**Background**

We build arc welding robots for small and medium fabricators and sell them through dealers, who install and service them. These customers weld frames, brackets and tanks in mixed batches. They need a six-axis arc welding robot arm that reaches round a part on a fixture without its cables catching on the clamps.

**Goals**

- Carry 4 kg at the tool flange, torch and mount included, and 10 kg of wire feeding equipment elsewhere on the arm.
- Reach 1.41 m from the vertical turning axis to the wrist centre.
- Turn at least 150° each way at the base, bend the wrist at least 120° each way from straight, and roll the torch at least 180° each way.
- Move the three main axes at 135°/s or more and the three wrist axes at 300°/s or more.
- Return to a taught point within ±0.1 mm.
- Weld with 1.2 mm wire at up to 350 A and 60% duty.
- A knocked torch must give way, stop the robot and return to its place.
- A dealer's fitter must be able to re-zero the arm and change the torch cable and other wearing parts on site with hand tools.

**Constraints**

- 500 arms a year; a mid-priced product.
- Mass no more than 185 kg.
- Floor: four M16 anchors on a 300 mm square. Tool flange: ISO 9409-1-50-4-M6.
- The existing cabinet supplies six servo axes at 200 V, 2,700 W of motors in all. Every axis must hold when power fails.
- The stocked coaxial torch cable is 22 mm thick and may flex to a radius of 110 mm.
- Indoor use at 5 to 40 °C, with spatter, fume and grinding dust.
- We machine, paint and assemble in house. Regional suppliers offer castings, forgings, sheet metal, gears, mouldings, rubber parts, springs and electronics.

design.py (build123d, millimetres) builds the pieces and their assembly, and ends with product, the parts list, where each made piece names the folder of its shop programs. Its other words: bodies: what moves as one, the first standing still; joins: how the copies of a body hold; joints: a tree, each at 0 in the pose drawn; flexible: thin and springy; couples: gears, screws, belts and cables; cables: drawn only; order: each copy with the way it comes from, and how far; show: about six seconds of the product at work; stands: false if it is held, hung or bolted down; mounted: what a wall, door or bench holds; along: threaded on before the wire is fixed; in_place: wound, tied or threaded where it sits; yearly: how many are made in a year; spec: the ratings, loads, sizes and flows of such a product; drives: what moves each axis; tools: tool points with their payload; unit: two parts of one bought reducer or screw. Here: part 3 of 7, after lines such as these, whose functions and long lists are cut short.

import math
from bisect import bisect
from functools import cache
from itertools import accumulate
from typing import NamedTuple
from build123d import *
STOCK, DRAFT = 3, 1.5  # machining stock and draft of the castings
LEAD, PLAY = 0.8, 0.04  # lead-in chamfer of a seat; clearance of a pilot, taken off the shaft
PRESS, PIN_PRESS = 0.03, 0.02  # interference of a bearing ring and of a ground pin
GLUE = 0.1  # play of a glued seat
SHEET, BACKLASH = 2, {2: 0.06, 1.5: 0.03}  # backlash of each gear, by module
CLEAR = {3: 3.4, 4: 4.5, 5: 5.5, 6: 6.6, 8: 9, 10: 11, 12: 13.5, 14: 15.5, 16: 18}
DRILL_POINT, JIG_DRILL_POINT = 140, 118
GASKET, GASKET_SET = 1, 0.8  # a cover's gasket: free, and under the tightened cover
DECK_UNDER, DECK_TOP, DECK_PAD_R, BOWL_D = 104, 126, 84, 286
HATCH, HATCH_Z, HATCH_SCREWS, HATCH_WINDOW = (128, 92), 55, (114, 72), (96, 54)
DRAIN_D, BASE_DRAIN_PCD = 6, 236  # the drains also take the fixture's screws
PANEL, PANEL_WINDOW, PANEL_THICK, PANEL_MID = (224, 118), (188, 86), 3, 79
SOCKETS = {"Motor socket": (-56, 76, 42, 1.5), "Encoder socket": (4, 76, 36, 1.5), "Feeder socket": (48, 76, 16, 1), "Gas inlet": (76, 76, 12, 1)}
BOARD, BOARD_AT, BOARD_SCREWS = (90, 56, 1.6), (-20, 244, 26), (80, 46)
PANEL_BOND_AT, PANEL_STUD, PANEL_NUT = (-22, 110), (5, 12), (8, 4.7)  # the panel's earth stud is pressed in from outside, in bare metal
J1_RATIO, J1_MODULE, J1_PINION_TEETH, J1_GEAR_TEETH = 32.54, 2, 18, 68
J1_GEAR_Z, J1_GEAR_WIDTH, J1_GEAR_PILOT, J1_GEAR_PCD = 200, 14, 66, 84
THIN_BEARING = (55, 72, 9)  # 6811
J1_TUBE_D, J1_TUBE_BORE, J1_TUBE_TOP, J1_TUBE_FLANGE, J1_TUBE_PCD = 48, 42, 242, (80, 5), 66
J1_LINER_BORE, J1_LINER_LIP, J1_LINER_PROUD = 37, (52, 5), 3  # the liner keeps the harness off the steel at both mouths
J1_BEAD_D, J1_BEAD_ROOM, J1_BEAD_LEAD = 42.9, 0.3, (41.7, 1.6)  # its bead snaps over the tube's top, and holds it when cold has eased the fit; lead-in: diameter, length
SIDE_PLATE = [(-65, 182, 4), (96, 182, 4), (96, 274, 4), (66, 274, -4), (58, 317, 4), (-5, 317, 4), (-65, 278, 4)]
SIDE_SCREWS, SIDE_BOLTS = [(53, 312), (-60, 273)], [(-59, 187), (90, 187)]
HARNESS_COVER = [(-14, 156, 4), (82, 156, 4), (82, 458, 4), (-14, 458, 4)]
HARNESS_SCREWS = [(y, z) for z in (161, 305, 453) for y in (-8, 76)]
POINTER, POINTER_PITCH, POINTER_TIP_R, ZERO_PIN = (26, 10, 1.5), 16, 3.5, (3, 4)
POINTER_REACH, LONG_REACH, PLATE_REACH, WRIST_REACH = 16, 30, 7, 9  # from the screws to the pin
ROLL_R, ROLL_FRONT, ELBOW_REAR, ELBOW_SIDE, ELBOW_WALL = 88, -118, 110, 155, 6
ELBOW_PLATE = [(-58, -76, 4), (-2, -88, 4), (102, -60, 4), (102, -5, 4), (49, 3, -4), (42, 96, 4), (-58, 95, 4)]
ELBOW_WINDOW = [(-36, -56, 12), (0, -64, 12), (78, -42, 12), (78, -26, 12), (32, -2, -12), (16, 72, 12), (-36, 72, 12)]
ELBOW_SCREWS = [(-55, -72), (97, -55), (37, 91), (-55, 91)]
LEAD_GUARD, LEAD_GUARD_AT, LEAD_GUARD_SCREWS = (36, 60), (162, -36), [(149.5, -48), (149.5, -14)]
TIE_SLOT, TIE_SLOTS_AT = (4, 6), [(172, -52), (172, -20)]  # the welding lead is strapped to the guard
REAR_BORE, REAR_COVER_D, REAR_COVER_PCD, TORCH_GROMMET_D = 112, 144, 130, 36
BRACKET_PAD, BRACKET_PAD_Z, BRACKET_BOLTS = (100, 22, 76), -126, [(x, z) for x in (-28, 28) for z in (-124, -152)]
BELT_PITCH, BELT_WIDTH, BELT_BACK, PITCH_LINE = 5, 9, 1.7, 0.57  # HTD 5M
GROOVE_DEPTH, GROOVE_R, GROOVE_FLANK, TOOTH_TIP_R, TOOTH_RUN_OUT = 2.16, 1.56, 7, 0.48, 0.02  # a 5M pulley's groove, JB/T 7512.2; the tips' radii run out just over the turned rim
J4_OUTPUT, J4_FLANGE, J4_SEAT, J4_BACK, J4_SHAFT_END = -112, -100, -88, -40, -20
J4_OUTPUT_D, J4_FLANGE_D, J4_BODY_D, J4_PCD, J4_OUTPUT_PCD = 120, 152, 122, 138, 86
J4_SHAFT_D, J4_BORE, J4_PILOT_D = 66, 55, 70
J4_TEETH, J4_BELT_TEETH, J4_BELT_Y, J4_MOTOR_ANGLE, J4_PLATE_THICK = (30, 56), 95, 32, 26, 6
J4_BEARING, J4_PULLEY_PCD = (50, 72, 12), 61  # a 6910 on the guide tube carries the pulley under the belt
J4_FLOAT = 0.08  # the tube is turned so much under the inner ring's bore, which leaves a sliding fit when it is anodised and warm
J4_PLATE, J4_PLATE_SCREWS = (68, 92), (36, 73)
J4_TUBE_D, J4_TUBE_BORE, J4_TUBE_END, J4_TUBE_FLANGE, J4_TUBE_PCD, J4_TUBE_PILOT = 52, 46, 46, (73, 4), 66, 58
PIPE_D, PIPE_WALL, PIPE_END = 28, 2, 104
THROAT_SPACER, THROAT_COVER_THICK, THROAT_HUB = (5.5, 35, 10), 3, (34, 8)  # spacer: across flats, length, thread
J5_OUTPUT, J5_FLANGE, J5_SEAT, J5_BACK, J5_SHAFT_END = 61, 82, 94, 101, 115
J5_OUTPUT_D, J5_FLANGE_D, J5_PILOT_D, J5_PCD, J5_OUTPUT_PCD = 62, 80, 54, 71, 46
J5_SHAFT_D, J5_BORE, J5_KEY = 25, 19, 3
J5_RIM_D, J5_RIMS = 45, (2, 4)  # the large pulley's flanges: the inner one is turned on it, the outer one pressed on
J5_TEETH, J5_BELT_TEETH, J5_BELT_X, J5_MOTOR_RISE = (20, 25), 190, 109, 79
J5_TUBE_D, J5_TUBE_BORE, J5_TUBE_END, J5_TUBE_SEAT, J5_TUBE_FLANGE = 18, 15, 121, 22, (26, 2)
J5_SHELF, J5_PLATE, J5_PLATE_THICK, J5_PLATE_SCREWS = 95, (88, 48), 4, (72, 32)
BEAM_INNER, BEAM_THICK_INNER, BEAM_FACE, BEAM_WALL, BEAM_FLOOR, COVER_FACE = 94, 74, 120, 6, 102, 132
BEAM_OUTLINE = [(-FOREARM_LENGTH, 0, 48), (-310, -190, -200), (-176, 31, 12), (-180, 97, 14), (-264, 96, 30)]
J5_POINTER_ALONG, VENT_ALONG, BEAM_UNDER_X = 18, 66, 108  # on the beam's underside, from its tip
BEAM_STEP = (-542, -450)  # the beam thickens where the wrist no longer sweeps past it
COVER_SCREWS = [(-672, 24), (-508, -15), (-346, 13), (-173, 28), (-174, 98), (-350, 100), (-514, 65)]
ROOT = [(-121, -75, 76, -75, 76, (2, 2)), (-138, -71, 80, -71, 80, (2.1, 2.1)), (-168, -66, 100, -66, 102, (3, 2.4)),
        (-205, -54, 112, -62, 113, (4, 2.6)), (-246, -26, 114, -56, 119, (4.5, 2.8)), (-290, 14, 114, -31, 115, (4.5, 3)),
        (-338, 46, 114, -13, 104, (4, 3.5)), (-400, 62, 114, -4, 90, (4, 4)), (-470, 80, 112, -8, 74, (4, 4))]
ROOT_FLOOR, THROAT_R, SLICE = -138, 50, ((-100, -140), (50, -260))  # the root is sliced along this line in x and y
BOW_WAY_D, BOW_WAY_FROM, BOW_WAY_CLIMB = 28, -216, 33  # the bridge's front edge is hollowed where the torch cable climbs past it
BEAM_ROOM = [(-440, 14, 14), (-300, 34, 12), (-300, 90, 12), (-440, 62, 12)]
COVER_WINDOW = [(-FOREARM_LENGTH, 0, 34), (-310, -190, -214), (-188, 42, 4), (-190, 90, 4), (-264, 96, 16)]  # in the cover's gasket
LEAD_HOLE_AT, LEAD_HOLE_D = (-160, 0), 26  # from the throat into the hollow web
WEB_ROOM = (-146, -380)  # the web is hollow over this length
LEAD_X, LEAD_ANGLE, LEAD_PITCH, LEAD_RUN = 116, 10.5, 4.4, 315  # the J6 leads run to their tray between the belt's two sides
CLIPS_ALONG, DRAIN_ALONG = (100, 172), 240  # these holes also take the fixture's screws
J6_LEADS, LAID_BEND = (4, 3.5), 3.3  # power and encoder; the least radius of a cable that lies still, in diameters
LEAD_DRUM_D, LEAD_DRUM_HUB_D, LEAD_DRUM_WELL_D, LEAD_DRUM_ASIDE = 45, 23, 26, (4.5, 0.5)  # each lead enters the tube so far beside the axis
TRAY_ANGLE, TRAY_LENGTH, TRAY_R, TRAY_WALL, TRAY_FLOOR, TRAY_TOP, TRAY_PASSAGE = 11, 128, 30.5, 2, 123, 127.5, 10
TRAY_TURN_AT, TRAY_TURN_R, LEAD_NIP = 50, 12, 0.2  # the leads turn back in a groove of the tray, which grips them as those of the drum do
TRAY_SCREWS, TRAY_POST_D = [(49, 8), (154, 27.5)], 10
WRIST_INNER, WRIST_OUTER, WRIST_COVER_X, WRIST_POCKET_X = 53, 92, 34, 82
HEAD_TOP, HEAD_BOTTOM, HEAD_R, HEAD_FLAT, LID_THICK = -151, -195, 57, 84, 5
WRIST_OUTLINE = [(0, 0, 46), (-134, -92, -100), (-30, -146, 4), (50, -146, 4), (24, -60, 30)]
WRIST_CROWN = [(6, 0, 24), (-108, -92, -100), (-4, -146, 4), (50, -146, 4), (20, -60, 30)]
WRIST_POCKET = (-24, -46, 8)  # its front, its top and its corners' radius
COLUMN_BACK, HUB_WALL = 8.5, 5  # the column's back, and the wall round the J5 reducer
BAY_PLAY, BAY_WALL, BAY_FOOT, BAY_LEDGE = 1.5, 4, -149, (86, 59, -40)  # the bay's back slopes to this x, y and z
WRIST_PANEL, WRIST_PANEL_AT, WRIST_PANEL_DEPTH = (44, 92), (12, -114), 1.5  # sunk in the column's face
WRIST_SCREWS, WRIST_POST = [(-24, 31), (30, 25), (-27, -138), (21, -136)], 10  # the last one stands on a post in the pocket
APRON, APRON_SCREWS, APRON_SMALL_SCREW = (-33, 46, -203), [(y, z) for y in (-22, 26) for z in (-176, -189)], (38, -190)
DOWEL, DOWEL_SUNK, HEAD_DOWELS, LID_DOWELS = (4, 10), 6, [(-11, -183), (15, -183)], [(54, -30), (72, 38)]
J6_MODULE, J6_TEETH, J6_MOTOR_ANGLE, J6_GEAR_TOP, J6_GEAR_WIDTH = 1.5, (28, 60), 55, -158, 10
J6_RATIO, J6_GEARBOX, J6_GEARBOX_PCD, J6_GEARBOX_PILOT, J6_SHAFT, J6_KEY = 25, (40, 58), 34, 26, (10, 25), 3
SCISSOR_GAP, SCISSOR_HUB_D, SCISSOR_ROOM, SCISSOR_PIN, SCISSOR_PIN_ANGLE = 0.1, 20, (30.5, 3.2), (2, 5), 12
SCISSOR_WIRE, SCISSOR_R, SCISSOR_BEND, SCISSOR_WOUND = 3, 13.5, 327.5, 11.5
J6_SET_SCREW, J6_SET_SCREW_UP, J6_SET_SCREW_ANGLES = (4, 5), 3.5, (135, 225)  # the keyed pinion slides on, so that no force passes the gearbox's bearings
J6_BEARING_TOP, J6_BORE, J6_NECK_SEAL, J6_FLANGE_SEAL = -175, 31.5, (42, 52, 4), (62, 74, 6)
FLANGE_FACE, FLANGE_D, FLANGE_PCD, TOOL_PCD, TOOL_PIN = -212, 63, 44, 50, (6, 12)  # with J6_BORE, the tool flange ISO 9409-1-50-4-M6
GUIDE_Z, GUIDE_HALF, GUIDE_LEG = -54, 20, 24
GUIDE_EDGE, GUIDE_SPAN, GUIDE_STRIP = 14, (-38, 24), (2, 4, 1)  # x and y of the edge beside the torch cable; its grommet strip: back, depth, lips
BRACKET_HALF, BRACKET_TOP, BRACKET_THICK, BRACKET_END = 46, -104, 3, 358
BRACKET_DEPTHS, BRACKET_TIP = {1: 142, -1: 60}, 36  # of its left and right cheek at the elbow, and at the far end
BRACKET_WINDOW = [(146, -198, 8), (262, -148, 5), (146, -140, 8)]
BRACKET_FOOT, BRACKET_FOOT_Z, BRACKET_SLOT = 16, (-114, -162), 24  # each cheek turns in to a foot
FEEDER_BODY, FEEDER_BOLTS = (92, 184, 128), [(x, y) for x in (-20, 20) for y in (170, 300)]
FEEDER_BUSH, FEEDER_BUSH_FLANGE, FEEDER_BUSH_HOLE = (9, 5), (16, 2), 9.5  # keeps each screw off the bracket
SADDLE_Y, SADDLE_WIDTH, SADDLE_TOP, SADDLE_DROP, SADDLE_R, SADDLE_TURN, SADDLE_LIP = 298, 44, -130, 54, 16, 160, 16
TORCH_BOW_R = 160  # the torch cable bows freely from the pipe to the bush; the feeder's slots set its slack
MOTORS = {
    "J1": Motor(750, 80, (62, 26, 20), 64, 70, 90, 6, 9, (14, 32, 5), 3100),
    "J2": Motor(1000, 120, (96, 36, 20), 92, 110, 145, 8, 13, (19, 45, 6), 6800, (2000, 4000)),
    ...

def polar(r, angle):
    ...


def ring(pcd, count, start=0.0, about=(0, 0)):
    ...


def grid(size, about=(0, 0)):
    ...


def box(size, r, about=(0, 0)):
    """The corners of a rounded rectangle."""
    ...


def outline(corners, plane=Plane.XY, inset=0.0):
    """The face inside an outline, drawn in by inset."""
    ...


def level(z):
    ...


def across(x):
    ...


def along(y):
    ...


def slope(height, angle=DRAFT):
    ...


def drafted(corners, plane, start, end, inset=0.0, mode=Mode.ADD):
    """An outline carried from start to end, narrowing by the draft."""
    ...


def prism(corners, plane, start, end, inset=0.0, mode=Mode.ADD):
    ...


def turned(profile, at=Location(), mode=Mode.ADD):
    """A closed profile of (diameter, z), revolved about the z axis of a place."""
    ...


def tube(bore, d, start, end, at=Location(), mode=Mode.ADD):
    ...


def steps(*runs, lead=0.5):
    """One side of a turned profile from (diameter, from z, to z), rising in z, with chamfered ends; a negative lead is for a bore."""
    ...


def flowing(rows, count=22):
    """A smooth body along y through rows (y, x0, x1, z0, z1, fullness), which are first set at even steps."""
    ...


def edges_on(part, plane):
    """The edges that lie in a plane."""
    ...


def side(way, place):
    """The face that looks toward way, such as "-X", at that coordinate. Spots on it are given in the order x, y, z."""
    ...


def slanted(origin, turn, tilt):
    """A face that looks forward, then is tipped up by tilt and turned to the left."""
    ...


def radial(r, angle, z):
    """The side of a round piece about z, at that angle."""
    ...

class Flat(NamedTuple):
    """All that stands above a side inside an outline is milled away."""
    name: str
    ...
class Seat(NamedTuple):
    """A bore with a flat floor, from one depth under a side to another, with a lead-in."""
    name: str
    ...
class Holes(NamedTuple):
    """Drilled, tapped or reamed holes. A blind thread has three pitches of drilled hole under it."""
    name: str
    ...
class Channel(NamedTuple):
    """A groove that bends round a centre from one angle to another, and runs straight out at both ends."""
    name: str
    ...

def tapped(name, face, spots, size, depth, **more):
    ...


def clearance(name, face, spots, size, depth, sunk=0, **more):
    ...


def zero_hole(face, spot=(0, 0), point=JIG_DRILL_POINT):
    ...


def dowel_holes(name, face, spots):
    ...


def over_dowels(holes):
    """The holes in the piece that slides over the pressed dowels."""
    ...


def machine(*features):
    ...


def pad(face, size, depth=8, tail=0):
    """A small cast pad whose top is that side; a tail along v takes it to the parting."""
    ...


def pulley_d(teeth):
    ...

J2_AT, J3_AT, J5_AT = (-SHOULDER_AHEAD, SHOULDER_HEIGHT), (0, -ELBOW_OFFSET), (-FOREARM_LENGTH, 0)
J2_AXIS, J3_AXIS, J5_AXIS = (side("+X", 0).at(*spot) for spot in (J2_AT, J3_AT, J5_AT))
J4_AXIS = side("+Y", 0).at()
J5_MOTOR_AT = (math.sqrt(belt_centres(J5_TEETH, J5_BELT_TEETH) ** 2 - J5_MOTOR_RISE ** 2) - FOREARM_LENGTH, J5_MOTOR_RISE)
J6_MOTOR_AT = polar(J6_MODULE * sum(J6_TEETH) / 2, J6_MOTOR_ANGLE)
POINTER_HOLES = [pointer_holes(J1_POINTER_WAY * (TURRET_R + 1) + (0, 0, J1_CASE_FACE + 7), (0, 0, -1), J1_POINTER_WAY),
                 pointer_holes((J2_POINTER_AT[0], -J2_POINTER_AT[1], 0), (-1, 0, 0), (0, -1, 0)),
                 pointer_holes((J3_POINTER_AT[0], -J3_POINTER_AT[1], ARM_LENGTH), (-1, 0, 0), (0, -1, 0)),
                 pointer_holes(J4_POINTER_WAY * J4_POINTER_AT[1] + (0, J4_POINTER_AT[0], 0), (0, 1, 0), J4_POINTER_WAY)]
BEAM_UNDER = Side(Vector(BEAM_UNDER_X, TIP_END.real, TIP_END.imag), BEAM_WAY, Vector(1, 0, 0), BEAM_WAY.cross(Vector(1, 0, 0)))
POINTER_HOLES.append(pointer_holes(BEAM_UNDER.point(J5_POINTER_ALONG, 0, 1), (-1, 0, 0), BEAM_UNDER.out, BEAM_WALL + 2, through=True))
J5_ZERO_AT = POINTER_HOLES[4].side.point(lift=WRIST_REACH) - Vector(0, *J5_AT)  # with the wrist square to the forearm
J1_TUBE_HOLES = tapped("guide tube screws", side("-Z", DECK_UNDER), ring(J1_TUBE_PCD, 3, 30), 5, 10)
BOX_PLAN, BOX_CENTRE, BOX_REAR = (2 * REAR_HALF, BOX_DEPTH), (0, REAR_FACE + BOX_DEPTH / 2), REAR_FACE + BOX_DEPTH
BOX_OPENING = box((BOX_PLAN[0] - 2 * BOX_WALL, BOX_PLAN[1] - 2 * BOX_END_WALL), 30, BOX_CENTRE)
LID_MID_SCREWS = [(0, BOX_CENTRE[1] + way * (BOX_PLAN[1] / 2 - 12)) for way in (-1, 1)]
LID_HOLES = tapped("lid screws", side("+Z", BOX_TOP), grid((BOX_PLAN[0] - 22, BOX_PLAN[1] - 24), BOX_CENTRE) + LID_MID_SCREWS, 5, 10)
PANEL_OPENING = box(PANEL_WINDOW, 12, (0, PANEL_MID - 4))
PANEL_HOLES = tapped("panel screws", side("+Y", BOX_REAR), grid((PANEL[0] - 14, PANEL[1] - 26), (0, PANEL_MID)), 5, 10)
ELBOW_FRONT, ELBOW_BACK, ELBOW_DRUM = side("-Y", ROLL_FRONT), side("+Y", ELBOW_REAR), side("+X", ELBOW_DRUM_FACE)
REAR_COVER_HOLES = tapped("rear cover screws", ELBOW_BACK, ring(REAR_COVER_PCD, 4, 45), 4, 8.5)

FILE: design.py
# ================================================================ Forearm
FOREARM_FACE, FOREARM_TIP, FOREARM_ROOT, J5_SHELF_FACE = side("+X", BEAM_FACE), side("-X", BEAM_INNER), side("+Y", J4_OUTPUT), side("+X", J5_SHELF)
J4_OUTPUT_HOLES = clearance("J4 output screws", side("-Y", ROOT_FLOOR), ring(J4_OUTPUT_PCD, 8, 22.5), 6, J4_OUTPUT - ROOT_FLOOR)
J4_TUBE_HOLES = tapped("guide tube screws", J4_OUTPUT_HOLES.side, ring(J4_TUBE_PCD, 4), 3, 7)
THROAT_SPACER_HOLES = tapped("throat spacers", J4_OUTPUT_HOLES.side, ring(J4_TUBE_PCD, 4, 45), 3, 7)
J4_TUBE_SEAT = Seat("guide tube bore", FOREARM_ROOT, J4_TUBE_PILOT, 4, J4_OUTPUT - ROOT_FLOOR + STOCK + 1, lead=0)
THROAT_FLOOR = Seat("floor of the throat", J4_OUTPUT_HOLES.side, 2 * THROAT_R - 1, -STOCK - 1, 0, lead=0)  # faced with the J4 pilot, through the tube's bore
COVER_HOLES = tapped("cover screws", FOREARM_FACE, COVER_SCREWS, 4, 10)
J5_CASE_HOLES = tapped("J5 case screws", FOREARM_TIP, ring(J5_PCD, 8, 15, J5_AT), 3, BEAM_FLOOR - BEAM_INNER, through=True)
J5_PLATE_HOLES = tapped("J5 motor plate screws", J5_SHELF_FACE, grid(J5_PLATE_SCREWS, J5_MOTOR_AT), 4, 8)
VENT_HOLE = tapped("vent plug", BEAM_UNDER.moved(VENT_ALONG, 0, 2), [(0, 0)], 6, BEAM_WALL + 3, through=True)
BEAM_DRAIN_HOLES = Holes("clip and drain holes", side("+X", BEAM_FLOOR), [ring(2 * r, 1, LEAD_ANGLE, J5_AT)[0] for r in (*CLIPS_ALONG, DRAIN_ALONG)], DRAIN_D - 1,
                         BEAM_FLOOR - ROOT[-2][1] + 2, through=True)
TRAY_POST_HOLES = tapped("lead tray screws", FOREARM_FACE, [tuple((J5_AXIS * Rot(0, 0, TRAY_ANGLE) * Pos(*spot)).position)[1:] for spot in TRAY_SCREWS], 3, 9)
FOREARM_CUTS = [
    Flat("cover face", FOREARM_FACE, box((570, 220), 10, (-425, 40))), COVER_HOLES, TRAY_POST_HOLES,
    Flat("J5 motor shelf", J5_SHELF_FACE, box((J5_PLATE[0] + 4, J5_PLATE[1] + 2), 5, J5_MOTOR_AT), BEAM_FACE - J5_SHELF), J5_PLATE_HOLES,
    Seat("J5 face", FOREARM_TIP, 2 * BEAM_OUTLINE[0][2] + 4, -STOCK - 1, 0, J5_AT, 0),
    Seat("J5 pilot", FOREARM_TIP, J5_PILOT_D, 0, BEAM_FLOOR - BEAM_INNER + 1, J5_AT), J5_CASE_HOLES,
    Seat("J4 face", FOREARM_ROOT, J4_OUTPUT_D + 10, -STOCK - 1, 0, lead=0),
    Seat("J4 pilot", FOREARM_ROOT, J4_PILOT_D, 0, 4), J4_TUBE_SEAT, THROAT_FLOOR,
    J4_OUTPUT_HOLES, J4_TUBE_HOLES, THROAT_SPACER_HOLES, VENT_HOLE, *POINTER_HOLES[3:]]


def bow_way(wall=0, mode=Mode.ADD):
    tube(0, BOW_WAY_D + 2 * wall, 0, TORCH_BOW_R, slanted((0, BOW_WAY_FROM, 0), 0, BOW_WAY_CLIMB).at(), mode)


def throat():
    """The open way for the torch cable, under the bridge and beside the beam."""
    (x0, y0), (x1, y1) = SLICE
    with BuildPart() as way:
        prism([(0, 0, THROAT_R + 1), (-200, THROAT_R + 1, 0), (-200, -200, 0), (THROAT_R + 1, -200, 0)], along, y0, -500)
        prism([(x0, y0, 0), (x0, -520, 0), (x1 + 10, -520, 0), (x1 + 10, y1 + 10 * (y1 - y0) / (x1 - x0), 0)], level, -220, 100, mode=Mode.INTERSECT)
        tube(0, 2 * THROAT_R, -500, ROOT_FLOOR - STOCK, J4_AXIS)
        bow_way()
    return way.part


@cache
def forearm_skin():
    face = BEAM_FACE + STOCK
    with BuildPart() as beam:
        drafted(BEAM_OUTLINE, across, face, BEAM_THICK_INNER)
        thin, thick = BEAM_STEP
        prism([(0, -720, 0), (BEAM_INNER + 1, -720, 0), (BEAM_INNER - 99, thin, 100), (BEAM_THICK_INNER + 102, thick, -100), (BEAM_THICK_INNER + 2, -100, 0), (0, -100, 0)], level, -100, 200, mode=Mode.SUBTRACT)
        fillet([e for e in beam.edges() if max((e @ 0).X, (e @ 1).X) < BEAM_FLOOR and abs((e % 0.5).Z) < 0.99999], 5)
    with BuildPart() as skin:
        add(flowing(ROOT))
        add(throat(), mode=Mode.SUBTRACT)
        add(beam.part)
        pad(POINTER_HOLES[3].side, (POINTER[0] + 2, POINTER[1] + 2), 16)
        pad(POINTER_HOLES[4].side, (POINTER[0] + 2, POINTER[1] + 2), 5)
        pad(VENT_HOLE.side, (14, 14), 5)
        tube(0, J4_OUTPUT_D, ROOT[0][0] - 1, J4_OUTPUT + STOCK, J4_AXIS)
        tube(0, 2 * BEAM_OUTLINE[0][2] - 4, BEAM_INNER - STOCK, BEAM_FLOOR, J5_AXIS)
    return skin.part


@cache
def forearm_room():
    """The belt room under the cover, the hollow web, and the bridge that holds the J5 motor."""
    face, motor = BEAM_FACE + STOCK + 2, MOTORS["J5"]
    with BuildPart() as web:
        prism([(THROAT_R + 15, -80, 8), (BEAM_FLOOR - 15, -80, 8), (BEAM_FLOOR - 15, 34, 8), (J5_SHELF - 1, 53, -8), (J5_SHELF - 17, 140, 8),
               (-60, 140, 8), (-60, THROAT_R + 15, 8), (0, 0, -THROAT_R - 7)], along, *WEB_ROOM)
        bow_way(BEAM_WALL, Mode.SUBTRACT)
    with BuildPart() as room:
        drafted(BEAM_OUTLINE, across, face, BEAM_FLOOR, BEAM_WALL)
        for spot in COVER_SCREWS:
            turned([(0, BEAM_INNER), (13, BEAM_INNER), (11, face), (0, face)], side("+X", 0).at(*spot), Mode.SUBTRACT)
        for spot in TRAY_POST_HOLES.spots:
            turned([(0, BEAM_FLOOR), (TRAY_POST_D, BEAM_FLOOR), (TRAY_POST_D - 2 * slope(face - BEAM_FLOOR), face), (0, face)], side("+X", 0).at(*spot), Mode.SUBTRACT)
        prism(BEAM_ROOM, across, BEAM_THICK_INNER + 12, BEAM_FLOOR + 1)
        add(flowing([(y, x0 + 7, x1 - 7, z0 + 7, z1 - 7, full) for y, x0, x1, z0, z1, full in ROOT]) & web.part)
        prism(box((36, 70), 12, (-306, 56)), across, THROAT_R + 14, BEAM_FLOOR + 1)
        prism(box((motor.side + 14, motor.side + 6), 6, J5_MOTOR_AT), across, J5_SHELF - sum(motor.lengths[:2]) - 2, BEAM_FLOOR + 1)
        tube(0, motor.cap + 7, J5_SHELF - sum(motor.lengths) - 3, BEAM_FLOOR, side("+X", 0).at(*J5_MOTOR_AT))
        tube(0, LEAD_HOLE_D, THROAT_R - 4, THROAT_R + 12, side("+X", 0).at(*LEAD_HOLE_AT))
        tube(0, J5_PILOT_D - 2 * STOCK, BEAM_INNER - STOCK - 2, BEAM_FLOOR + 1, J5_AXIS)
    return room.part


@cache
def root_room():
    with BuildPart() as room:
        tube(0, J4_TUBE_PILOT - 2 * STOCK, ROOT_FLOOR - STOCK - 4, J4_OUTPUT + STOCK + 4, J4_AXIS)
    return room.part


def make_forearm():
    with BuildPart() as forearm:
        add(forearm_skin())
        add([forearm_room(), root_room()], mode=Mode.SUBTRACT)
        machine(BEAM_DRAIN_HOLES, *FOREARM_CUTS)
    return forearm.part


COVER_SINK = 4
COVER_CUTS = [Flat("joint face", side("-X", BEAM_FACE), box((570, 220), 10, (-425, 40))),
              clearance("screws", side("+X", COVER_FACE), COVER_SCREWS, 4, COVER_FACE - BEAM_FACE, COVER_SINK)]


@cache
def cover_skin():
    with BuildPart() as skin:
        drafted(BEAM_OUTLINE, across, BEAM_FACE - STOCK, COVER_FACE)
        fillet(edges_on(skin.part, across(COVER_FACE)), 9)
    return skin.part


@cache
def cover_room():
    with BuildPart() as room:
        drafted(BEAM_OUTLINE, across, BEAM_FACE - STOCK - 2, COVER_FACE - 4, 5)
        fillet(edges_on(room.part, across(COVER_FACE - 4)), 5)
        for spot in COVER_SCREWS:
            turned([(0, BEAM_FACE - STOCK - 2), (12, BEAM_FACE - STOCK - 2), (13, COVER_FACE), (0, COVER_FACE)], side("+X", 0).at(*spot), Mode.SUBTRACT)
    return room.part


def make_forearm_cover():
    with BuildPart() as cover:
        add(cover_skin())
        add(cover_room(), mode=Mode.SUBTRACT)
        machine(*COVER_CUTS)
    return cover.part


# ================================================================ Wrist
WRIST_BACK, WRIST_FACE = side("-X", WRIST_INNER), side("+X", WRIST_OUTER)
WRIST_JOINT, BAY_REACH = box((170, 230), 10, (18, -52)), J6_GEARBOX[0] / 2 + BAY_PLAY
BAY_X, BAY_Y = ((middle - BAY_REACH, middle + BAY_REACH) for middle in J6_MOTOR_AT)
BAY_TOP, BAY_SKIN = HEAD_TOP + J6_GEARBOX[1] + sum(MOTORS["J6"].lengths) + 2, BAY_WALL + 1.2  # the wall at the joint, with the cover's draft
J5_OUTPUT_HOLES = clearance("J5 output screws", WRIST_BACK, ring(J5_OUTPUT_PCD, 6, 0), 4, J5_OUTPUT - WRIST_INNER)
WRIST_COVER_HOLES = tapped("cover screws", WRIST_BACK, WRIST_SCREWS, 3, 7)
APRON_HOLES = clearance("head screws", WRIST_FACE, APRON_SCREWS, 5, WRIST_OUTER - HEAD_FLAT, 3)
APRON_SMALL_HOLE = clearance("small head screw", WRIST_FACE, [APRON_SMALL_SCREW], 3, WRIST_OUTER - HEAD_FLAT, 2)
HEAD_DOWEL_HOLES = dowel_holes("dowels", side("+X", HEAD_FLAT), HEAD_DOWELS)
J5_ZERO = zero_hole(WRIST_FACE, (J5_ZERO_AT.Y, J5_ZERO_AT.Z), DRILL_POINT)
J5_TUBE_HOLE = Seat("guide tube seat", WRIST_BACK, J5_TUBE_SEAT, 0, J5_OUTPUT - WRIST_INNER + 1)
WRIST_CUTS = [
    Flat("cover face", WRIST_BACK, WRIST_JOINT), J5_TUBE_HOLE,
    Flat("apron", side("-X", HEAD_FLAT), box((140, 70), 10, (6, HEAD_TOP - 34.5)), HEAD_FLAT - WRIST_INNER), J5_OUTPUT_HOLES, WRIST_COVER_HOLES,
    over_dowels(HEAD_DOWEL_HOLES),
    Seat("flange room", WRIST_FACE, J5_FLANGE_D + 2, 0, WRIST_OUTER - J5_FLANGE + 5),
    Seat("J5 output seat", WRIST_FACE, J5_OUTPUT_D, WRIST_OUTER - J5_FLANGE + 5, WRIST_OUTER - J5_OUTPUT), APRON_HOLES, APRON_SMALL_HOLE, J5_ZERO]


def bay(foot=BAY_FOOT + BAY_SKIN, top=BAY_TOP, rear=BAY_Y[1]):
    """The inside of the motor's bay, in y and z."""
    return box((rear - BAY_Y[0], top - foot), 3, ((BAY_Y[0] + rear) / 2, (top + foot) / 2))


def wrist_post():
    tube(0, WRIST_POST, 0, WRIST_OUTER, side("+X", 0).at(*WRIST_SCREWS[-1]), Mode.SUBTRACT)


@cache
def wrist_skin():
    with BuildPart() as column:
        drafted(WRIST_OUTLINE, across, WRIST_INNER - STOCK, WRIST_OUTER)
        fillet(edges_on(column.part, across(WRIST_OUTER)), 2.5)
    with BuildPart() as apron:
        front, rear, low = APRON
        drafted(box((rear - front - 2, HEAD_TOP + 12 - low), 8, ((front + rear) / 2, (HEAD_TOP + 12 + low) / 2)), across, HEAD_FLAT - STOCK, WRIST_OUTER)
    with BuildPart() as skin:
        add([column.part, apron.part])
        x, y, z = BAY_LEDGE
        loft([outline(corners, across(place), slope(place - WRIST_INNER) - BAY_SKIN) for corners, place in (
            (bay(), WRIST_INNER - STOCK), (bay(), BAY_X[1] + BAY_WALL + 0.5), (bay(top=z - BAY_WALL, rear=y - BAY_WALL), x))], ruled=True)
        loft([outline(box(WRIST_PANEL, 8, WRIST_PANEL_AT), across(WRIST_OUTER - sink), sink) for sink in (-1, WRIST_PANEL_DEPTH)], ruled=True, mode=Mode.SUBTRACT)
    return skin.part


@cache
def wrist_room():
    """The motor's bay, and the hollow of the column, in which its leads turn."""
    (front, top, r), face, foot = WRIST_POCKET, WRIST_INNER - STOCK - 4, HEAD_TOP - 27
    with BuildPart() as room:
        loft([outline([(front + r, top - 20, r), (front + r, foot + r, r), (rear - r, foot + r, r), (rear - r, top - r, r), (0, top - r, r - 2)], across(x))
              for x, rear in ((face, BAY_Y[1]), (BAY_X[1], BAY_Y[1]), (WRIST_POCKET_X - 1.5, BAY_LEDGE[1] - 3))], ruled=True)
        prism(bay(top - 20), across, face, BAY_X[1])
        prism([(front + r, top - 20, r), (front + r, BAY_FOOT + 2 * r, r), (APRON[1] - r, BAY_FOOT + 2 * r, r), (APRON[1] - r, top - r, r), (0, top - r, r - 2)], across, BAY_X[1], WRIST_OUTER - COLUMN_BACK)
        hub = J5_FLANGE_D / 2 + HUB_WALL
        loft([outline(box((rear - hub, high - top + r), 3, ((rear + hub) / 2, (high + top - r) / 2)), across(x))
              for x, rear, high in ((BAY_X[1] - 1, BAY_Y[1], BAY_TOP - 2), (WRIST_POCKET_X - 3, BAY_LEDGE[1] - 3, BAY_LEDGE[2] + 2))], ruled=True)
        wrist_post()
    return room.part


def make_wrist_body():
    with BuildPart() as body:
        add(wrist_skin())
        add(wrist_room(), mode=Mode.SUBTRACT)
        machine(*WRIST_CUTS)
    return body.part


GUIDE_HOLES = tapped("cable guide screws", side("-X", WRIST_COVER_X), [(y, GUIDE_Z + 17) for y in (0, 14)], 3, 3.5, through=True)
WRIST_COVER_CUTS = [Flat("joint face", side("+X", WRIST_INNER), WRIST_JOINT),
                    clearance("screws", side("-X", WRIST_INNER - 8), WRIST_SCREWS, 3, 8, 2, above=12), GUIDE_HOLES]


@cache
def wrist_cover_skin():
    with BuildPart() as hood:
        drafted(bay(), across, WRIST_INNER + STOCK, BAY_X[0] - BAY_WALL, -BAY_SKIN)
        fillet(edges_on(hood.part, across(BAY_X[0] - BAY_WALL)), BAY_WALL)
    with BuildPart() as skin:
        loft([outline(WRIST_OUTLINE, across(WRIST_INNER + STOCK)), outline(WRIST_OUTLINE, across(WRIST_INNER - 6), 0.4),
              outline([(y, z + 0.8 * (z < -100), r) for y, z, r in WRIST_CROWN], across(WRIST_COVER_X), 0.8)], ruled=True)
        add(hood.part)
    return skin.part


@cache
def wrist_cover_room():
    with BuildPart() as room:
        loft([outline([(0, 0, 31), (-1, -170, 6), (37, -170, 6), (37, -48, 7)], across(x)) for x in (WRIST_INNER + STOCK + 2, WRIST_INNER - 6)]
             + [outline([(6, 0, 20), (4, -170, 6), (36, -170, 6), (36, -50, 6)], across(WRIST_COVER_X + 3.5))], ruled=True)
        prism(bay(HEAD_TOP - 25), across, WRIST_INNER + STOCK + 2, BAY_X[0])
        prism(box((BAY_Y[0], 60), 3, (BAY_Y[0] - 8, BAY_TOP - 30)), across, WRIST_INNER + STOCK + 2, WRIST_COVER_X + 3.5)
        wrist_post()
    return room.part


def make_wrist_cover():
    with BuildPart() as cover:
        add(wrist_cover_skin())
        add(wrist_cover_room(), mode=Mode.SUBTRACT)
        machine(*WRIST_COVER_CUTS)
    return cover.part


# ================================================================ Flat pieces, cut by laser
class Plate(NamedTuple):
    """A flat piece on z = 0: holes are (x, y, d), slots (x, y, d, travel, angle)."""
    corners: list
    thickness: float
    holes: list = []
    slots: list = []
    cuts: list = []  # drilled, tapped or reamed afterwards
    windows: list = []


def for_screws(spots, size):
    return [(*spot, CLEAR[size]) for spot in spots]


def cut_out(plate):
    with BuildPart() as piece:
        with BuildSketch():
            add(outline(plate.corners))
            for x, y, d in plate.holes:
                with Locations((x, y)):
                    Circle(d / 2, mode=Mode.SUBTRACT)
            for x, y, d, travel, angle in plate.slots:
                with Locations((x, y)):
                    SlotCenterToCenter(travel, d, rotation=angle, mode=Mode.SUBTRACT)
            for window in plate.windows:
                add(outline(window), mode=Mode.SUBTRACT)
        extrude(amount=plate.thickness)
        machine(*plate.cuts)
    return piece.part


def motor_plate(size, thickness, motor, screws, screw, angle):
    """Carries a motor; its slots run along the belt, to tension it."""
    return Plate(box(size, 5), thickness, [(0, 0, motor.pilot + 0.3)], [(*spot, CLEAR[screw], 3, angle) for spot in grid(screws)],
                 [tapped("motor screws", side("+Z", thickness), ring(motor.pcd, 4, 45), motor.screw, thickness, through=True)])


def pointer(reach):
    """A bar for the two screws, with a tongue along y that carries the hole for the zero pin."""
    bar = box(POINTER[:2], 2)
    return Plate([*bar[:3], (0, reach, POINTER_TIP_R), bar[3]], POINTER[2], for_screws(POINTER_HOLES[0].spots, 3),
                 cuts=[Holes("pin hole", side("+Z", POINTER[2]), [(0, reach)], ZERO_PIN[0], POINTER[2], "ream", through=True)])


BASE_HATCH = Plate(box(HATCH, 5), SHEET, for_screws(grid(HATCH_SCREWS), 5))
BOX_LID = Plate(box((BOX_PLAN[0] - 2, BOX_PLAN[1] - 2), 6, BOX_CENTRE), SHEET, for_screws(LID_HOLES.spots, 5))
REAR_PANEL = Plate(box(PANEL, 5, (0, PANEL_MID)), PANEL_THICK, for_screws(PANEL_HOLES.spots, 5) + [(x, z, d + 0.4) for x, z, d, _ in SOCKETS.values()],
                   cuts=[Holes("earth stud", side("+Z", PANEL_THICK), [PANEL_BOND_AT], PANEL_STUD[0], PANEL_THICK, "ream", through=True)])
TURRET_PLATE = Plate(SIDE_PLATE, SHEET, for_screws(SIDE_SCREWS, 5) + for_screws(SIDE_BOLTS, 8))
ARM_COVER = Plate(HARNESS_COVER, SHEET, for_screws(HARNESS_SCREWS, 5))
ELBOW_COVER = Plate(ELBOW_PLATE, SHEET, for_screws(ELBOW_SCREWS, 5))
REAR_COVER = Plate(box((REAR_COVER_D, REAR_COVER_D), REAR_COVER_D / 2 - 4), SHEET, for_screws(REAR_COVER_HOLES.spots, 4) + [(0, 0, TORCH_GROMMET_D)])
J4_MOTOR_PLATE = motor_plate(J4_PLATE, J4_PLATE_THICK, MOTORS["J4"], J4_PLATE_SCREWS, 5, J4_MOTOR_ANGLE)
J5_MOTOR_PLATE = motor_plate(J5_PLATE, J5_PLATE_THICK, MOTORS["J5"], J5_PLATE_SCREWS, 4, 0)
ZERO_POINTER, J3_POINTER, ZERO_PLATE = pointer(POINTER_REACH), pointer(LONG_REACH), pointer(PLATE_REACH)
LEAD_GUARD_PLATE = Plate(box(LEAD_GUARD, 4, LEAD_GUARD_AT), SHEET, for_screws(LEAD_GUARD_SCREWS, 4), [(*spot, *TIE_SLOT, 90) for spot in TIE_SLOTS_AT])
BATTERY_BOARD = Plate(box(BOARD[:2], 2), BOARD[2], [(*spot, 3.2) for spot in grid(BOARD_SCREWS)])
# Covers over plugs, belts and the J6 gears lie on gaskets; the hatches and the other covers are bedded in sealant
LID_GASKET_WINDOW = [BOX_OPENING[0], (*LID_MID_SCREWS[0], -8), *BOX_OPENING[1:3], (*LID_MID_SCREWS[1], -8), BOX_OPENING[3]]
BOX_GASKET = BOX_LID._replace(thickness=GASKET, windows=[LID_GASKET_WINDOW])
PANEL_GASKET = Plate(REAR_PANEL.corners, GASKET, for_screws(PANEL_HOLES.spots, 5), windows=[PANEL_OPENING])
ELBOW_GASKET = ELBOW_COVER._replace(thickness=GASKET, windows=[ELBOW_WINDOW])
REAR_GASKET = Plate(REAR_COVER.corners, GASKET, for_screws(REAR_COVER_HOLES.spots, 4) + [(0, 0, REAR_BORE)])
FOREARM_GASKET = Plate(BEAM_OUTLINE, GASKET, for_screws(COVER_SCREWS, 4), windows=[COVER_WINDOW])


def make_base_hatch():
    return cut_out(BASE_HATCH)


def make_box_lid():
    return cut_out(BOX_LID)


def make_rear_panel():
    return cut_out(REAR_PANEL)


def make_turret_plate():
    return cut_out(TURRET_PLATE)


def make_harness_cover():
    return cut_out(ARM_COVER)


def make_elbow_plate():
    return cut_out(ELBOW_COVER)


def make_rear_cover():
    return cut_out(REAR_COVER)


def make_j4_motor_plate():
    return cut_out(J4_MOTOR_PLATE)


def make_j5_motor_plate():
    return cut_out(J5_MOTOR_PLATE)


def make_zero_pointer():
    return cut_out(ZERO_POINTER)


def make_j3_pointer():
    return cut_out(J3_POINTER)

def make_zero_plate():
    """On the shoulder drum, under the J2 pointer."""
    return cut_out(ZERO_PLATE)


def make_lead_guard():
    return cut_out(LEAD_GUARD_PLATE)


def make_box_gasket():
    return cut_out(BOX_GASKET)


def make_panel_gasket():
    return cut_out(PANEL_GASKET)


def make_elbow_gasket():
    return cut_out(ELBOW_GASKET)


def make_rear_gasket():
    return cut_out(REAR_GASKET)


def make_forearm_gasket():
    return cut_out(FOREARM_GASKET)


def make_battery_board():
    return cut_out(BATTERY_BOARD)


# ================================================================ Bent pieces; each bend on the brake has an inside radius of one thickness
CHEEK_START = ELBOW_REAR + 2 * BRACKET_THICK
SADDLE_HOLES = [(SADDLE_Y + way * 12, SADDLE_TOP - 9) for way in (-1, 1)]
GUIDE_TOP, GUIDE_ROOT = GUIDE_Z + GUIDE_LEG, WRIST_COVER_X - 2 * SHEET
GUIDE_PLATE = [(GUIDE_ROOT, GUIDE_HALF, 0), (GUIDE_EDGE + 2, GUIDE_SPAN[1], 2), (GUIDE_EDGE + 6, GUIDE_SPAN[0], 6), (GUIDE_ROOT, -GUIDE_HALF, 0)]


def bend(plane, inside, thickness, width, angle=90):
    """A bend about the z axis of a plane, from its x axis on, width wide about the origin."""
    section = Face(Wire.make_polygon([plane.from_local_coords((r, 0, z * width / 2)) for r, z in ((inside, -1), (inside + thickness, -1), (inside + thickness, 1), (inside, 1))]))
    revolve(section, Axis(plane.origin, plane.z_dir), angle)


def cheek(way):
    """The lower edge of a cheek in y and z."""
    return [(CHEEK_START, BRACKET_TOP - BRACKET_DEPTHS[way]), (BRACKET_END, BRACKET_TOP - BRACKET_TIP)]


def make_feeder_bracket():
    t, web, root = BRACKET_THICK, BRACKET_HALF - 2 * BRACKET_THICK, BRACKET_TOP - 2 * BRACKET_THICK
    middle, height = sum(BRACKET_FOOT_Z) / 2, BRACKET_FOOT_Z[0] - BRACKET_FOOT_Z[1]
    with BuildPart() as bracket:
        prism(box((2 * web, BRACKET_END - CHEEK_START), 0, (0, (BRACKET_END + CHEEK_START) / 2)), level, BRACKET_TOP - t, BRACKET_TOP)
        for way in (-1, 1):
            bend(Plane((way * web, (BRACKET_END + CHEEK_START) / 2, root), (0, 0, 1), (0, way, 0)), t, t, BRACKET_END - CHEEK_START)
            prism([(y, z, 0) for y, z in ((CHEEK_START, root), *cheek(way), (BRACKET_END, root))], across, way * (BRACKET_HALF - t), way * BRACKET_HALF)
            bend(Plane((way * web, CHEEK_START, middle), (way, 0, 0), (0, 0, -way)), t, t, height)
            prism(box((web - BRACKET_FOOT, height), 0, (way * (web + BRACKET_FOOT) / 2, middle)), along, ELBOW_REAR, ELBOW_REAR + t)
        prism(BRACKET_WINDOW, across, 0, BRACKET_HALF, mode=Mode.SUBTRACT)
        with BuildSketch(level(BRACKET_TOP)):
            with Locations(*FEEDER_BOLTS):
                SlotCenterToCenter(BRACKET_SLOT, FEEDER_BUSH_HOLE, rotation=90)
        extrude(amount=-t, mode=Mode.SUBTRACT)
        machine(clearance("elbow screws", ELBOW_BACK._replace(out=Vector(0, -1, 0)), BRACKET_BOLTS, 8, t),
                clearance("saddle screws", side("+X", BRACKET_HALF), SADDLE_HOLES, 6, t))
    return bracket.part


def make_cable_saddle():
    """The hook under the bracket in which the wire conduit from the reel lies."""
    face = BRACKET_HALF - BRACKET_THICK
    centre = Plane((face - SHEET - SADDLE_R, SADDLE_Y, SADDLE_TOP - SADDLE_DROP), (1, 0, 0), (0, 1, 0))
    with BuildPart() as saddle:
        prism(box((SADDLE_WIDTH, SADDLE_DROP), 0, (SADDLE_Y, SADDLE_TOP - SADDLE_DROP / 2)), across, face - SHEET, face)
        bend(centre, SADDLE_R, SHEET, SADDLE_WIDTH, SADDLE_TURN)
        with Locations(Location(centre) * Rot(0, 0, SADDLE_TURN) * Pos(SADDLE_R + SHEET / 2, SADDLE_LIP / 2)):
            Box(SHEET, SADDLE_LIP, SADDLE_WIDTH)
        machine(clearance("screws", side("+X", face), SADDLE_HOLES, 6, SHEET))
    return saddle.part


def make_cable_guide():
    """The fender that keeps the torch cable off the wrist cover; the cable slides along its edge as J5 turns."""
    with BuildPart() as guide:
        prism(GUIDE_PLATE, level, GUIDE_Z - SHEET, GUIDE_Z)
        bend(Plane((GUIDE_ROOT, 0, GUIDE_Z + SHEET), (1, 0, 0), (0, 1, 0)), SHEET, SHEET, 2 * GUIDE_HALF)
        prism(box((2 * GUIDE_HALF, GUIDE_LEG - SHEET), 0, (0, (GUIDE_TOP + GUIDE_Z + SHEET) / 2)), across, WRIST_COVER_X - SHEET, WRIST_COVER_X)
        machine(clearance("screws", side("+X", WRIST_COVER_X), GUIDE_HOLES.spots, 3, SHEET))
    return guide.part


POINTER_TAB = BEAM_UNDER_X - WRIST_OUTER - 1  # from the screws to the face of the tab, 1 off the wrist
POINTER_ROOT = POINTER_TAB - 2 * POINTER[2]
J5_POINTER_HOLE = Holes("pin hole", side("+Y", POINTER_TAB), [(0, WRIST_REACH)], ZERO_PIN[0], POINTER[2], "ream", through=True)


def j5_pointer_flat(end, r=0):
    """Its bar, and a tongue up to that y."""
    bar, half = box(POINTER[:2], 2), POINTER_TIP_R
    tongue = [(0, end, r)] if r else [(half, end, 0), (-half, end, 0)]
    return [*bar[:3], (half + 2, POINTER[1] / 2 + 2, -2), *tongue, (-half - 2, POINTER[1] / 2 + 2, -2), bar[3]]


def make_j5_pointer():
    """Its tongue turns down beside the wrist."""
    t = POINTER[2]
    with BuildPart() as piece:
        prism(j5_pointer_flat(POINTER_ROOT), level, 0, t)
        bend(Plane((0, POINTER_ROOT, 2 * t), (0, 0, -1), (1, 0, 0)), t, t, 2 * POINTER_TIP_R)
        prism([(-POINTER_TIP_R, 2 * t, 0), (POINTER_TIP_R, 2 * t, 0), (0, WRIST_REACH, POINTER_TIP_R)], along, POINTER_TAB - t, POINTER_TAB)
        machine(clearance("screws", side("+Z", t), POINTER_HOLES[4].spots, 3, t), J5_POINTER_HOLE)
    return piece.part


# ================================================================ Turned pieces
class Round(NamedTuple):
    """A turned blank about z: its outside and its bore as (diameter, z), rising in z, and what is drilled in it."""
    outer: list
    inner: list
    cuts: list = []


def blank(shape):
    turned(shape.outer + shape.inner[::-1])


def gear_teeth(module, teeth, start, end):
    """Cuts the gaps of an involute gear of 20 degrees; one tooth stands on the x axis."""
    pitch, involute = module * teeth / 2, lambda a: math.tan(a) - a
    base, root, tip = pitch * math.cos(math.radians(20)), pitch - 1.25 * module, pitch + 1.3 * module
    half_gap = lambda r: math.degrees(math.pi / teeth / 2 + BACKLASH[module] / pitch / 2 - involute(math.radians(20)) + involute(math.acos(min(base / r, 1))))
    radii = [max(base, root) + (tip - max(base, root)) * k / 4 for k in range(5)]
    flanks = [[Vector(*polar(r, way * half_gap(r)), start) for r in radii] for way in (-1, 1)]
    feet = [Vector(*polar(root, way * half_gap(radii[0])), start) for way in (-1, 1)]
    edges = [*(Edge.make_spline(flank) for flank in flanks), Edge.make_line(flanks[0][-1], flanks[1][-1]), Edge.make_line(*feet)]
    edges += [Edge.make_line(foot, flank[0]) for foot, flank in zip(feet, flanks) if base > root]
    gap = Solid.extrude(Face(Wire(edges)), (0, 0, end - start))
    add([Rot(0, 0, (k + 0.5) * 360 / teeth) * gap for k in range(teeth)], mode=Mode.SUBTRACT)


def pulley_outline(teeth):
    """The corners of a toothed pulley: the tip before each groove, its round bottom, and the tip after it. One groove lies on the x axis."""
    rim, flank = pulley_d(teeth) / 2, math.radians(GROOVE_FLANK)
    bottom, crown = rim - GROOVE_DEPTH + GROOVE_R, rim + TOOTH_RUN_OUT - TOOTH_TIP_R
    half = GROOVE_FLANK + math.degrees(math.asin((GROOVE_R + TOOTH_TIP_R - bottom * math.sin(flank)) / crown))
    groove = (crown, -half, TOOTH_TIP_R), (bottom, 0, -GROOVE_R), (crown, half, TOOTH_TIP_R)
    return [(*polar(out, k * 360 / teeth + angle), r) for k in range(teeth) for out, angle, r in groove]


def belt_grooves(teeth, start, end):
    with BuildSketch(level(start)) as grooves:
        Circle(pulley_d(teeth) / 2 + 1)
        add(outline(pulley_outline(teeth)), mode=Mode.SUBTRACT)
    extrude(grooves.sketch, end - start, mode=Mode.SUBTRACT)


def keyway_top(d, key):
    return d / 2 + round(0.45 * key, 1)


def keyway(d, key, start, end):
    prism(box((keyway_top(d, key), key), 0, (keyway_top(d, key) / 2, 0)), level, start, end, mode=Mode.SUBTRACT)


def set_screw_holes(outside, bore, z, size, angles):
    return [tapped("set screw", radial(outside / 2, angle, z), [(0, 0)], size, (outside - bore) / 2 + 1, through=True) for angle in angles]


def tip_d(module, teeth):
    return module * (teeth + 2)


J1_TUBE_FOOT = DECK_UNDER - J1_TUBE_FLANGE[1]
J1_TUBE = Round(steps((J1_TUBE_FLANGE[0], J1_TUBE_FOOT, DECK_UNDER), (J1_TUBE_D - PLAY, DECK_UNDER, J1_TUBE_TOP), lead=1),
                steps((J1_TUBE_BORE, J1_TUBE_FOOT, J1_TUBE_TOP), lead=-1),
                [clearance("screws", side("-Z", J1_TUBE_FOOT), J1_TUBE_HOLES.spots, 5, J1_TUBE_FLANGE[1])])
J1_LINER_ENDS = J1_TUBE_FOOT - J1_LINER_LIP[1], J1_TUBE_TOP + J1_LINER_PROUD
J1_LINER_D, J1_TUBE_MOUTH = J1_TUBE_BORE + 3 * PRESS, J1_TUBE.inner[-2][1]
J1_BEAD_BACK = [(d, J1_TUBE_MOUTH + J1_BEAD_ROOM + (d - J1_TUBE_BORE) / 2) for d in (J1_LINER_D, J1_BEAD_D)]  # it lies over the chamfer of the tube's mouth
J1_BEAD_NOSE = [(J1_BEAD_D, J1_LINER_ENDS[1] - J1_BEAD_LEAD[1]), (J1_BEAD_LEAD[0], J1_LINER_ENDS[1])]
J1_LINER = Round(steps((J1_LINER_LIP[0], J1_LINER_ENDS[0], J1_TUBE_FOOT), (J1_LINER_D, J1_TUBE_FOOT, J1_TUBE_MOUTH))[:-2] + J1_BEAD_BACK + J1_BEAD_NOSE,
                 steps((J1_LINER_BORE, *J1_LINER_ENDS), lead=-1.2))
J1_GEAR_TOP = J1_GEAR_Z + J1_GEAR_WIDTH
J1_GEAR = Round(steps((tip_d(J1_MODULE, J1_GEAR_TEETH), J1_GEAR_Z, J1_GEAR_TOP)), steps((J1_GEAR_PILOT, J1_GEAR_Z, J1_GEAR_TOP), lead=-0.5),
                [clearance("screws", side("+Z", J1_GEAR_TOP), ring(J1_GEAR_PCD, 6), 5, J1_GEAR_WIDTH, 5.5)])
J1_PINION_HUB, J1_PINION_TOP = 28, J1_GEAR_TOP + 11
J1_PINION = Round(steps((tip_d(J1_MODULE, J1_PINION_TEETH), J1_GEAR_Z - 1, J1_GEAR_TOP + 1), (J1_PINION_HUB, J1_GEAR_TOP + 1, J1_PINION_TOP)),
                  steps((MOTORS["J1"].shaft[0], J1_GEAR_Z - 1, J1_PINION_TOP), lead=-0.5),
                  set_screw_holes(J1_PINION_HUB, MOTORS["J1"].shaft[0], J1_PINION_TOP - 5, 4, [180]))
J4_SOCKET, J4_WEB, J4_HUB_D, J4_PULLEY_WIDTH, PULLEY_WIDTH = 4, 6, J4_SHAFT_D + 8, BELT_WIDTH + 5, BELT_WIDTH + 2
J4_TEETH_AT = J4_BELT_Y - BELT_WIDTH / 2 - 1.5
J4_PULLEY_END = J4_TEETH_AT + J4_PULLEY_WIDTH
J4_CIRCLIP_AT = J4_PULLEY_END - 6
J4_BEARING_AT, J4_BEARING_SEAT = J4_CIRCLIP_AT - J4_BEARING[2], J4_BEARING[1] - 0.025  # N6 in steel, which holds as well warm as cold
J4_PULLEY_HOLES = clearance("screws", side("+Z", J4_SHAFT_END + J4_WEB), ring(J4_PULLEY_PCD, 6), 3, J4_WEB)
J4_PULLEY = Round(steps((J4_HUB_D, J4_SHAFT_END - J4_SOCKET, J4_BEARING_AT - 3), (J4_BEARING[1] + 8, J4_BEARING_AT - 3, J4_TEETH_AT), (pulley_d(J4_TEETH[1]), J4_TEETH_AT, J4_PULLEY_END)),
                  steps((J4_SHAFT_D, J4_SHAFT_END - J4_SOCKET, J4_SHAFT_END), (J4_BORE, J4_SHAFT_END, J4_SHAFT_END + J4_WEB), (J4_BEARING[1] - 4, J4_SHAFT_END + J4_WEB, J4_BEARING_AT),
                        (J4_BEARING_SEAT, J4_BEARING_AT, J4_PULLEY_END), lead=-0.5), [J4_PULLEY_HOLES])
J4_TUBE_FOOT = ROOT_FLOOR - J4_TUBE_FLANGE[1]
J4_TUBE = Round(steps((J4_TUBE_FLANGE[0], J4_TUBE_FOOT, ROOT_FLOOR), (J4_TUBE_PILOT - PLAY, ROOT_FLOOR, J4_OUTPUT - 5), (J4_TUBE_D, J4_OUTPUT - 5, J4_BEARING_AT - 2),
                      (J4_BEARING[0] - J4_FLOAT, J4_BEARING_AT - 2, J4_TUBE_END), lead=0.6),
                steps((J4_TUBE_BORE, J4_TUBE_FOOT, J4_TUBE_END), lead=-0.8),
                [clearance("screws", side("-Z", J4_TUBE_FOOT), J4_TUBE_HOLES.spots + THROAT_SPACER_HOLES.spots, 3, J4_TUBE_FLANGE[1])])
THROAT_COVER_BACK = J4_TUBE_FOOT - THROAT_SPACER[1]
THROAT_COVER_FACE, THROAT_HUB_END = THROAT_COVER_BACK - THROAT_COVER_THICK, THROAT_COVER_BACK + THROAT_HUB[1]
THROAT_COVER = Round(steps((2 * THROAT_R - 3, THROAT_COVER_FACE, THROAT_COVER_BACK), (THROAT_HUB[0], THROAT_COVER_BACK, THROAT_HUB_END)),
                     steps((PIPE_D + GLUE, THROAT_COVER_FACE, THROAT_HUB_END), lead=-0.5), [clearance("screws", side("-Z", THROAT_COVER_FACE), THROAT_SPACER_HOLES.spots, 3, THROAT_COVER_THICK)])
J5_TEETH_AT, J5_HUB_D = (J5_BELT_X - PULLEY_WIDTH / 2, J5_BELT_X + PULLEY_WIDTH / 2), J5_SHAFT_D + 8
J5_PULLEY_FOOT, J5_HUB_END = J5_TEETH_AT[0] - J5_RIMS[0], J5_TEETH_AT[1] + J5_RIMS[1] + 0.5
J5_PULLEY = Round(steps((J5_RIM_D, J5_PULLEY_FOOT, J5_TEETH_AT[0]), (pulley_d(J5_TEETH[1]), *J5_TEETH_AT), (J5_HUB_D + PLAY, J5_TEETH_AT[1], J5_HUB_END)),
                  steps((J5_SHAFT_D, J5_PULLEY_FOOT, J5_HUB_END), lead=-0.5),
                  set_screw_holes(pulley_d(J5_TEETH[1]), J5_SHAFT_D, J5_BELT_X, 4, [groove * 360 / J5_TEETH[1] for groove in (9, 16)]))
J5_PULLEY_RIM = Round(*(steps((d, J5_TEETH_AT[1], J5_TEETH_AT[1] + J5_RIMS[1]), lead=lead) for d, lead in ((J5_RIM_D, 0.8), (J5_HUB_D, -0.3))))
J5_TUBE_FOOT = WRIST_INNER - J5_TUBE_FLANGE[1]
J5_TUBE = Round(steps((J5_TUBE_FLANGE[0], J5_TUBE_FOOT, WRIST_INNER), (J5_TUBE_SEAT + 2 * PRESS, WRIST_INNER, J5_OUTPUT - 1), (J5_TUBE_D + 2 * PRESS, J5_OUTPUT - 1, J5_TUBE_END), lead=0.3),
                steps((J5_TUBE_BORE, J5_TUBE_FOOT, J5_TUBE_END), lead=-0.8))
LEAD_DRUM_FOOT = J5_SHAFT_END + 1  # the drum is pressed on until the floor of its well meets the tube's end
WOUND_R = [LEAD_DRUM_D / 2 + sum(J6_LEADS[k:]) - d / 2 for k, d in enumerate(J6_LEADS)]  # the power lead winds over the encoder's


def drum_groove(k):
    """It takes a lead off the drum's rim, and round into the well."""
    r = LAID_BEND * J6_LEADS[k]
    angle = 180 + math.degrees(math.asin((r - LEAD_DRUM_ASIDE[k]) / (WOUND_R[k] - r)))
    return Channel(f"groove for the lead of {J6_LEADS[k]:g}", side("+Z", TRAY_TOP), polar(WOUND_R[k] - r, angle), r, (90, angle), 3, J6_LEADS[k] - LEAD_NIP, TRAY_TOP - TRAY_FLOOR)


LEAD_DRUM = Round(steps((LEAD_DRUM_HUB_D, LEAD_DRUM_FOOT, BEAM_FACE), (LEAD_DRUM_D, BEAM_FACE, TRAY_TOP)),
                  steps((J5_TUBE_D, LEAD_DRUM_FOOT, J5_TUBE_END), (LEAD_DRUM_WELL_D, TRAY_FLOOR, TRAY_TOP), lead=-0.5), [drum_groove(k) for k in range(len(J6_LEADS))])
J6_GEAR_FOOT, J6_BEARING_FOOT = J6_GEAR_TOP - J6_GEAR_WIDTH, J6_BEARING_TOP - 2 * THIN_BEARING[2]
SPINDLE_HOLES = tapped("flange screws", side("-Z", HEAD_BOTTOM), ring(FLANGE_PCD, 8, 22.5), 4, 10)
J6_SPINDLE = Round(steps((THIN_BEARING[0] + 0.01, HEAD_BOTTOM, J6_BEARING_TOP), (THIN_BEARING[0] + 5, J6_BEARING_TOP, J6_GEAR_FOOT),
                         (tip_d(J6_MODULE, J6_TEETH[1]), J6_GEAR_FOOT, J6_GEAR_TOP), (J6_NECK_SEAL[0], J6_GEAR_TOP, HEAD_TOP - 0.5)),
                   steps((J6_BORE, HEAD_BOTTOM, HEAD_TOP - 0.5), lead=-1), [SPINDLE_HOLES])
SCISSOR_SPLIT, J6_SHAFT_END = J6_GEAR_TOP - J6_GEAR_WIDTH / 2, HEAD_TOP - J6_SHAFT[1]
SCISSOR_FLOOR, SCISSOR_Z = SCISSOR_SPLIT - SCISSOR_ROOM[1], (SCISSOR_SPLIT + SCISSOR_GAP, J6_GEAR_TOP + 0.5)
SCISSOR_HOLES = [Holes("spring pin", side(way, z), [polar(SCISSOR_R, angle)], SCISSOR_PIN[0], depth, through=True) for way, z, angle, depth in (
    ("+Z", SCISSOR_FLOOR, SCISSOR_PIN_ANGLE, SCISSOR_FLOOR - J6_GEAR_FOOT + 0.5), ("-Z", SCISSOR_Z[0], -SCISSOR_PIN_ANGLE, SCISSOR_Z[1] - SCISSOR_Z[0]))]
J6_SET_SCREW_HOLES = set_screw_holes(SCISSOR_HUB_D, J6_SHAFT[0], J6_SHAFT_END + J6_SET_SCREW_UP, J6_SET_SCREW[0], J6_SET_SCREW_ANGLES)
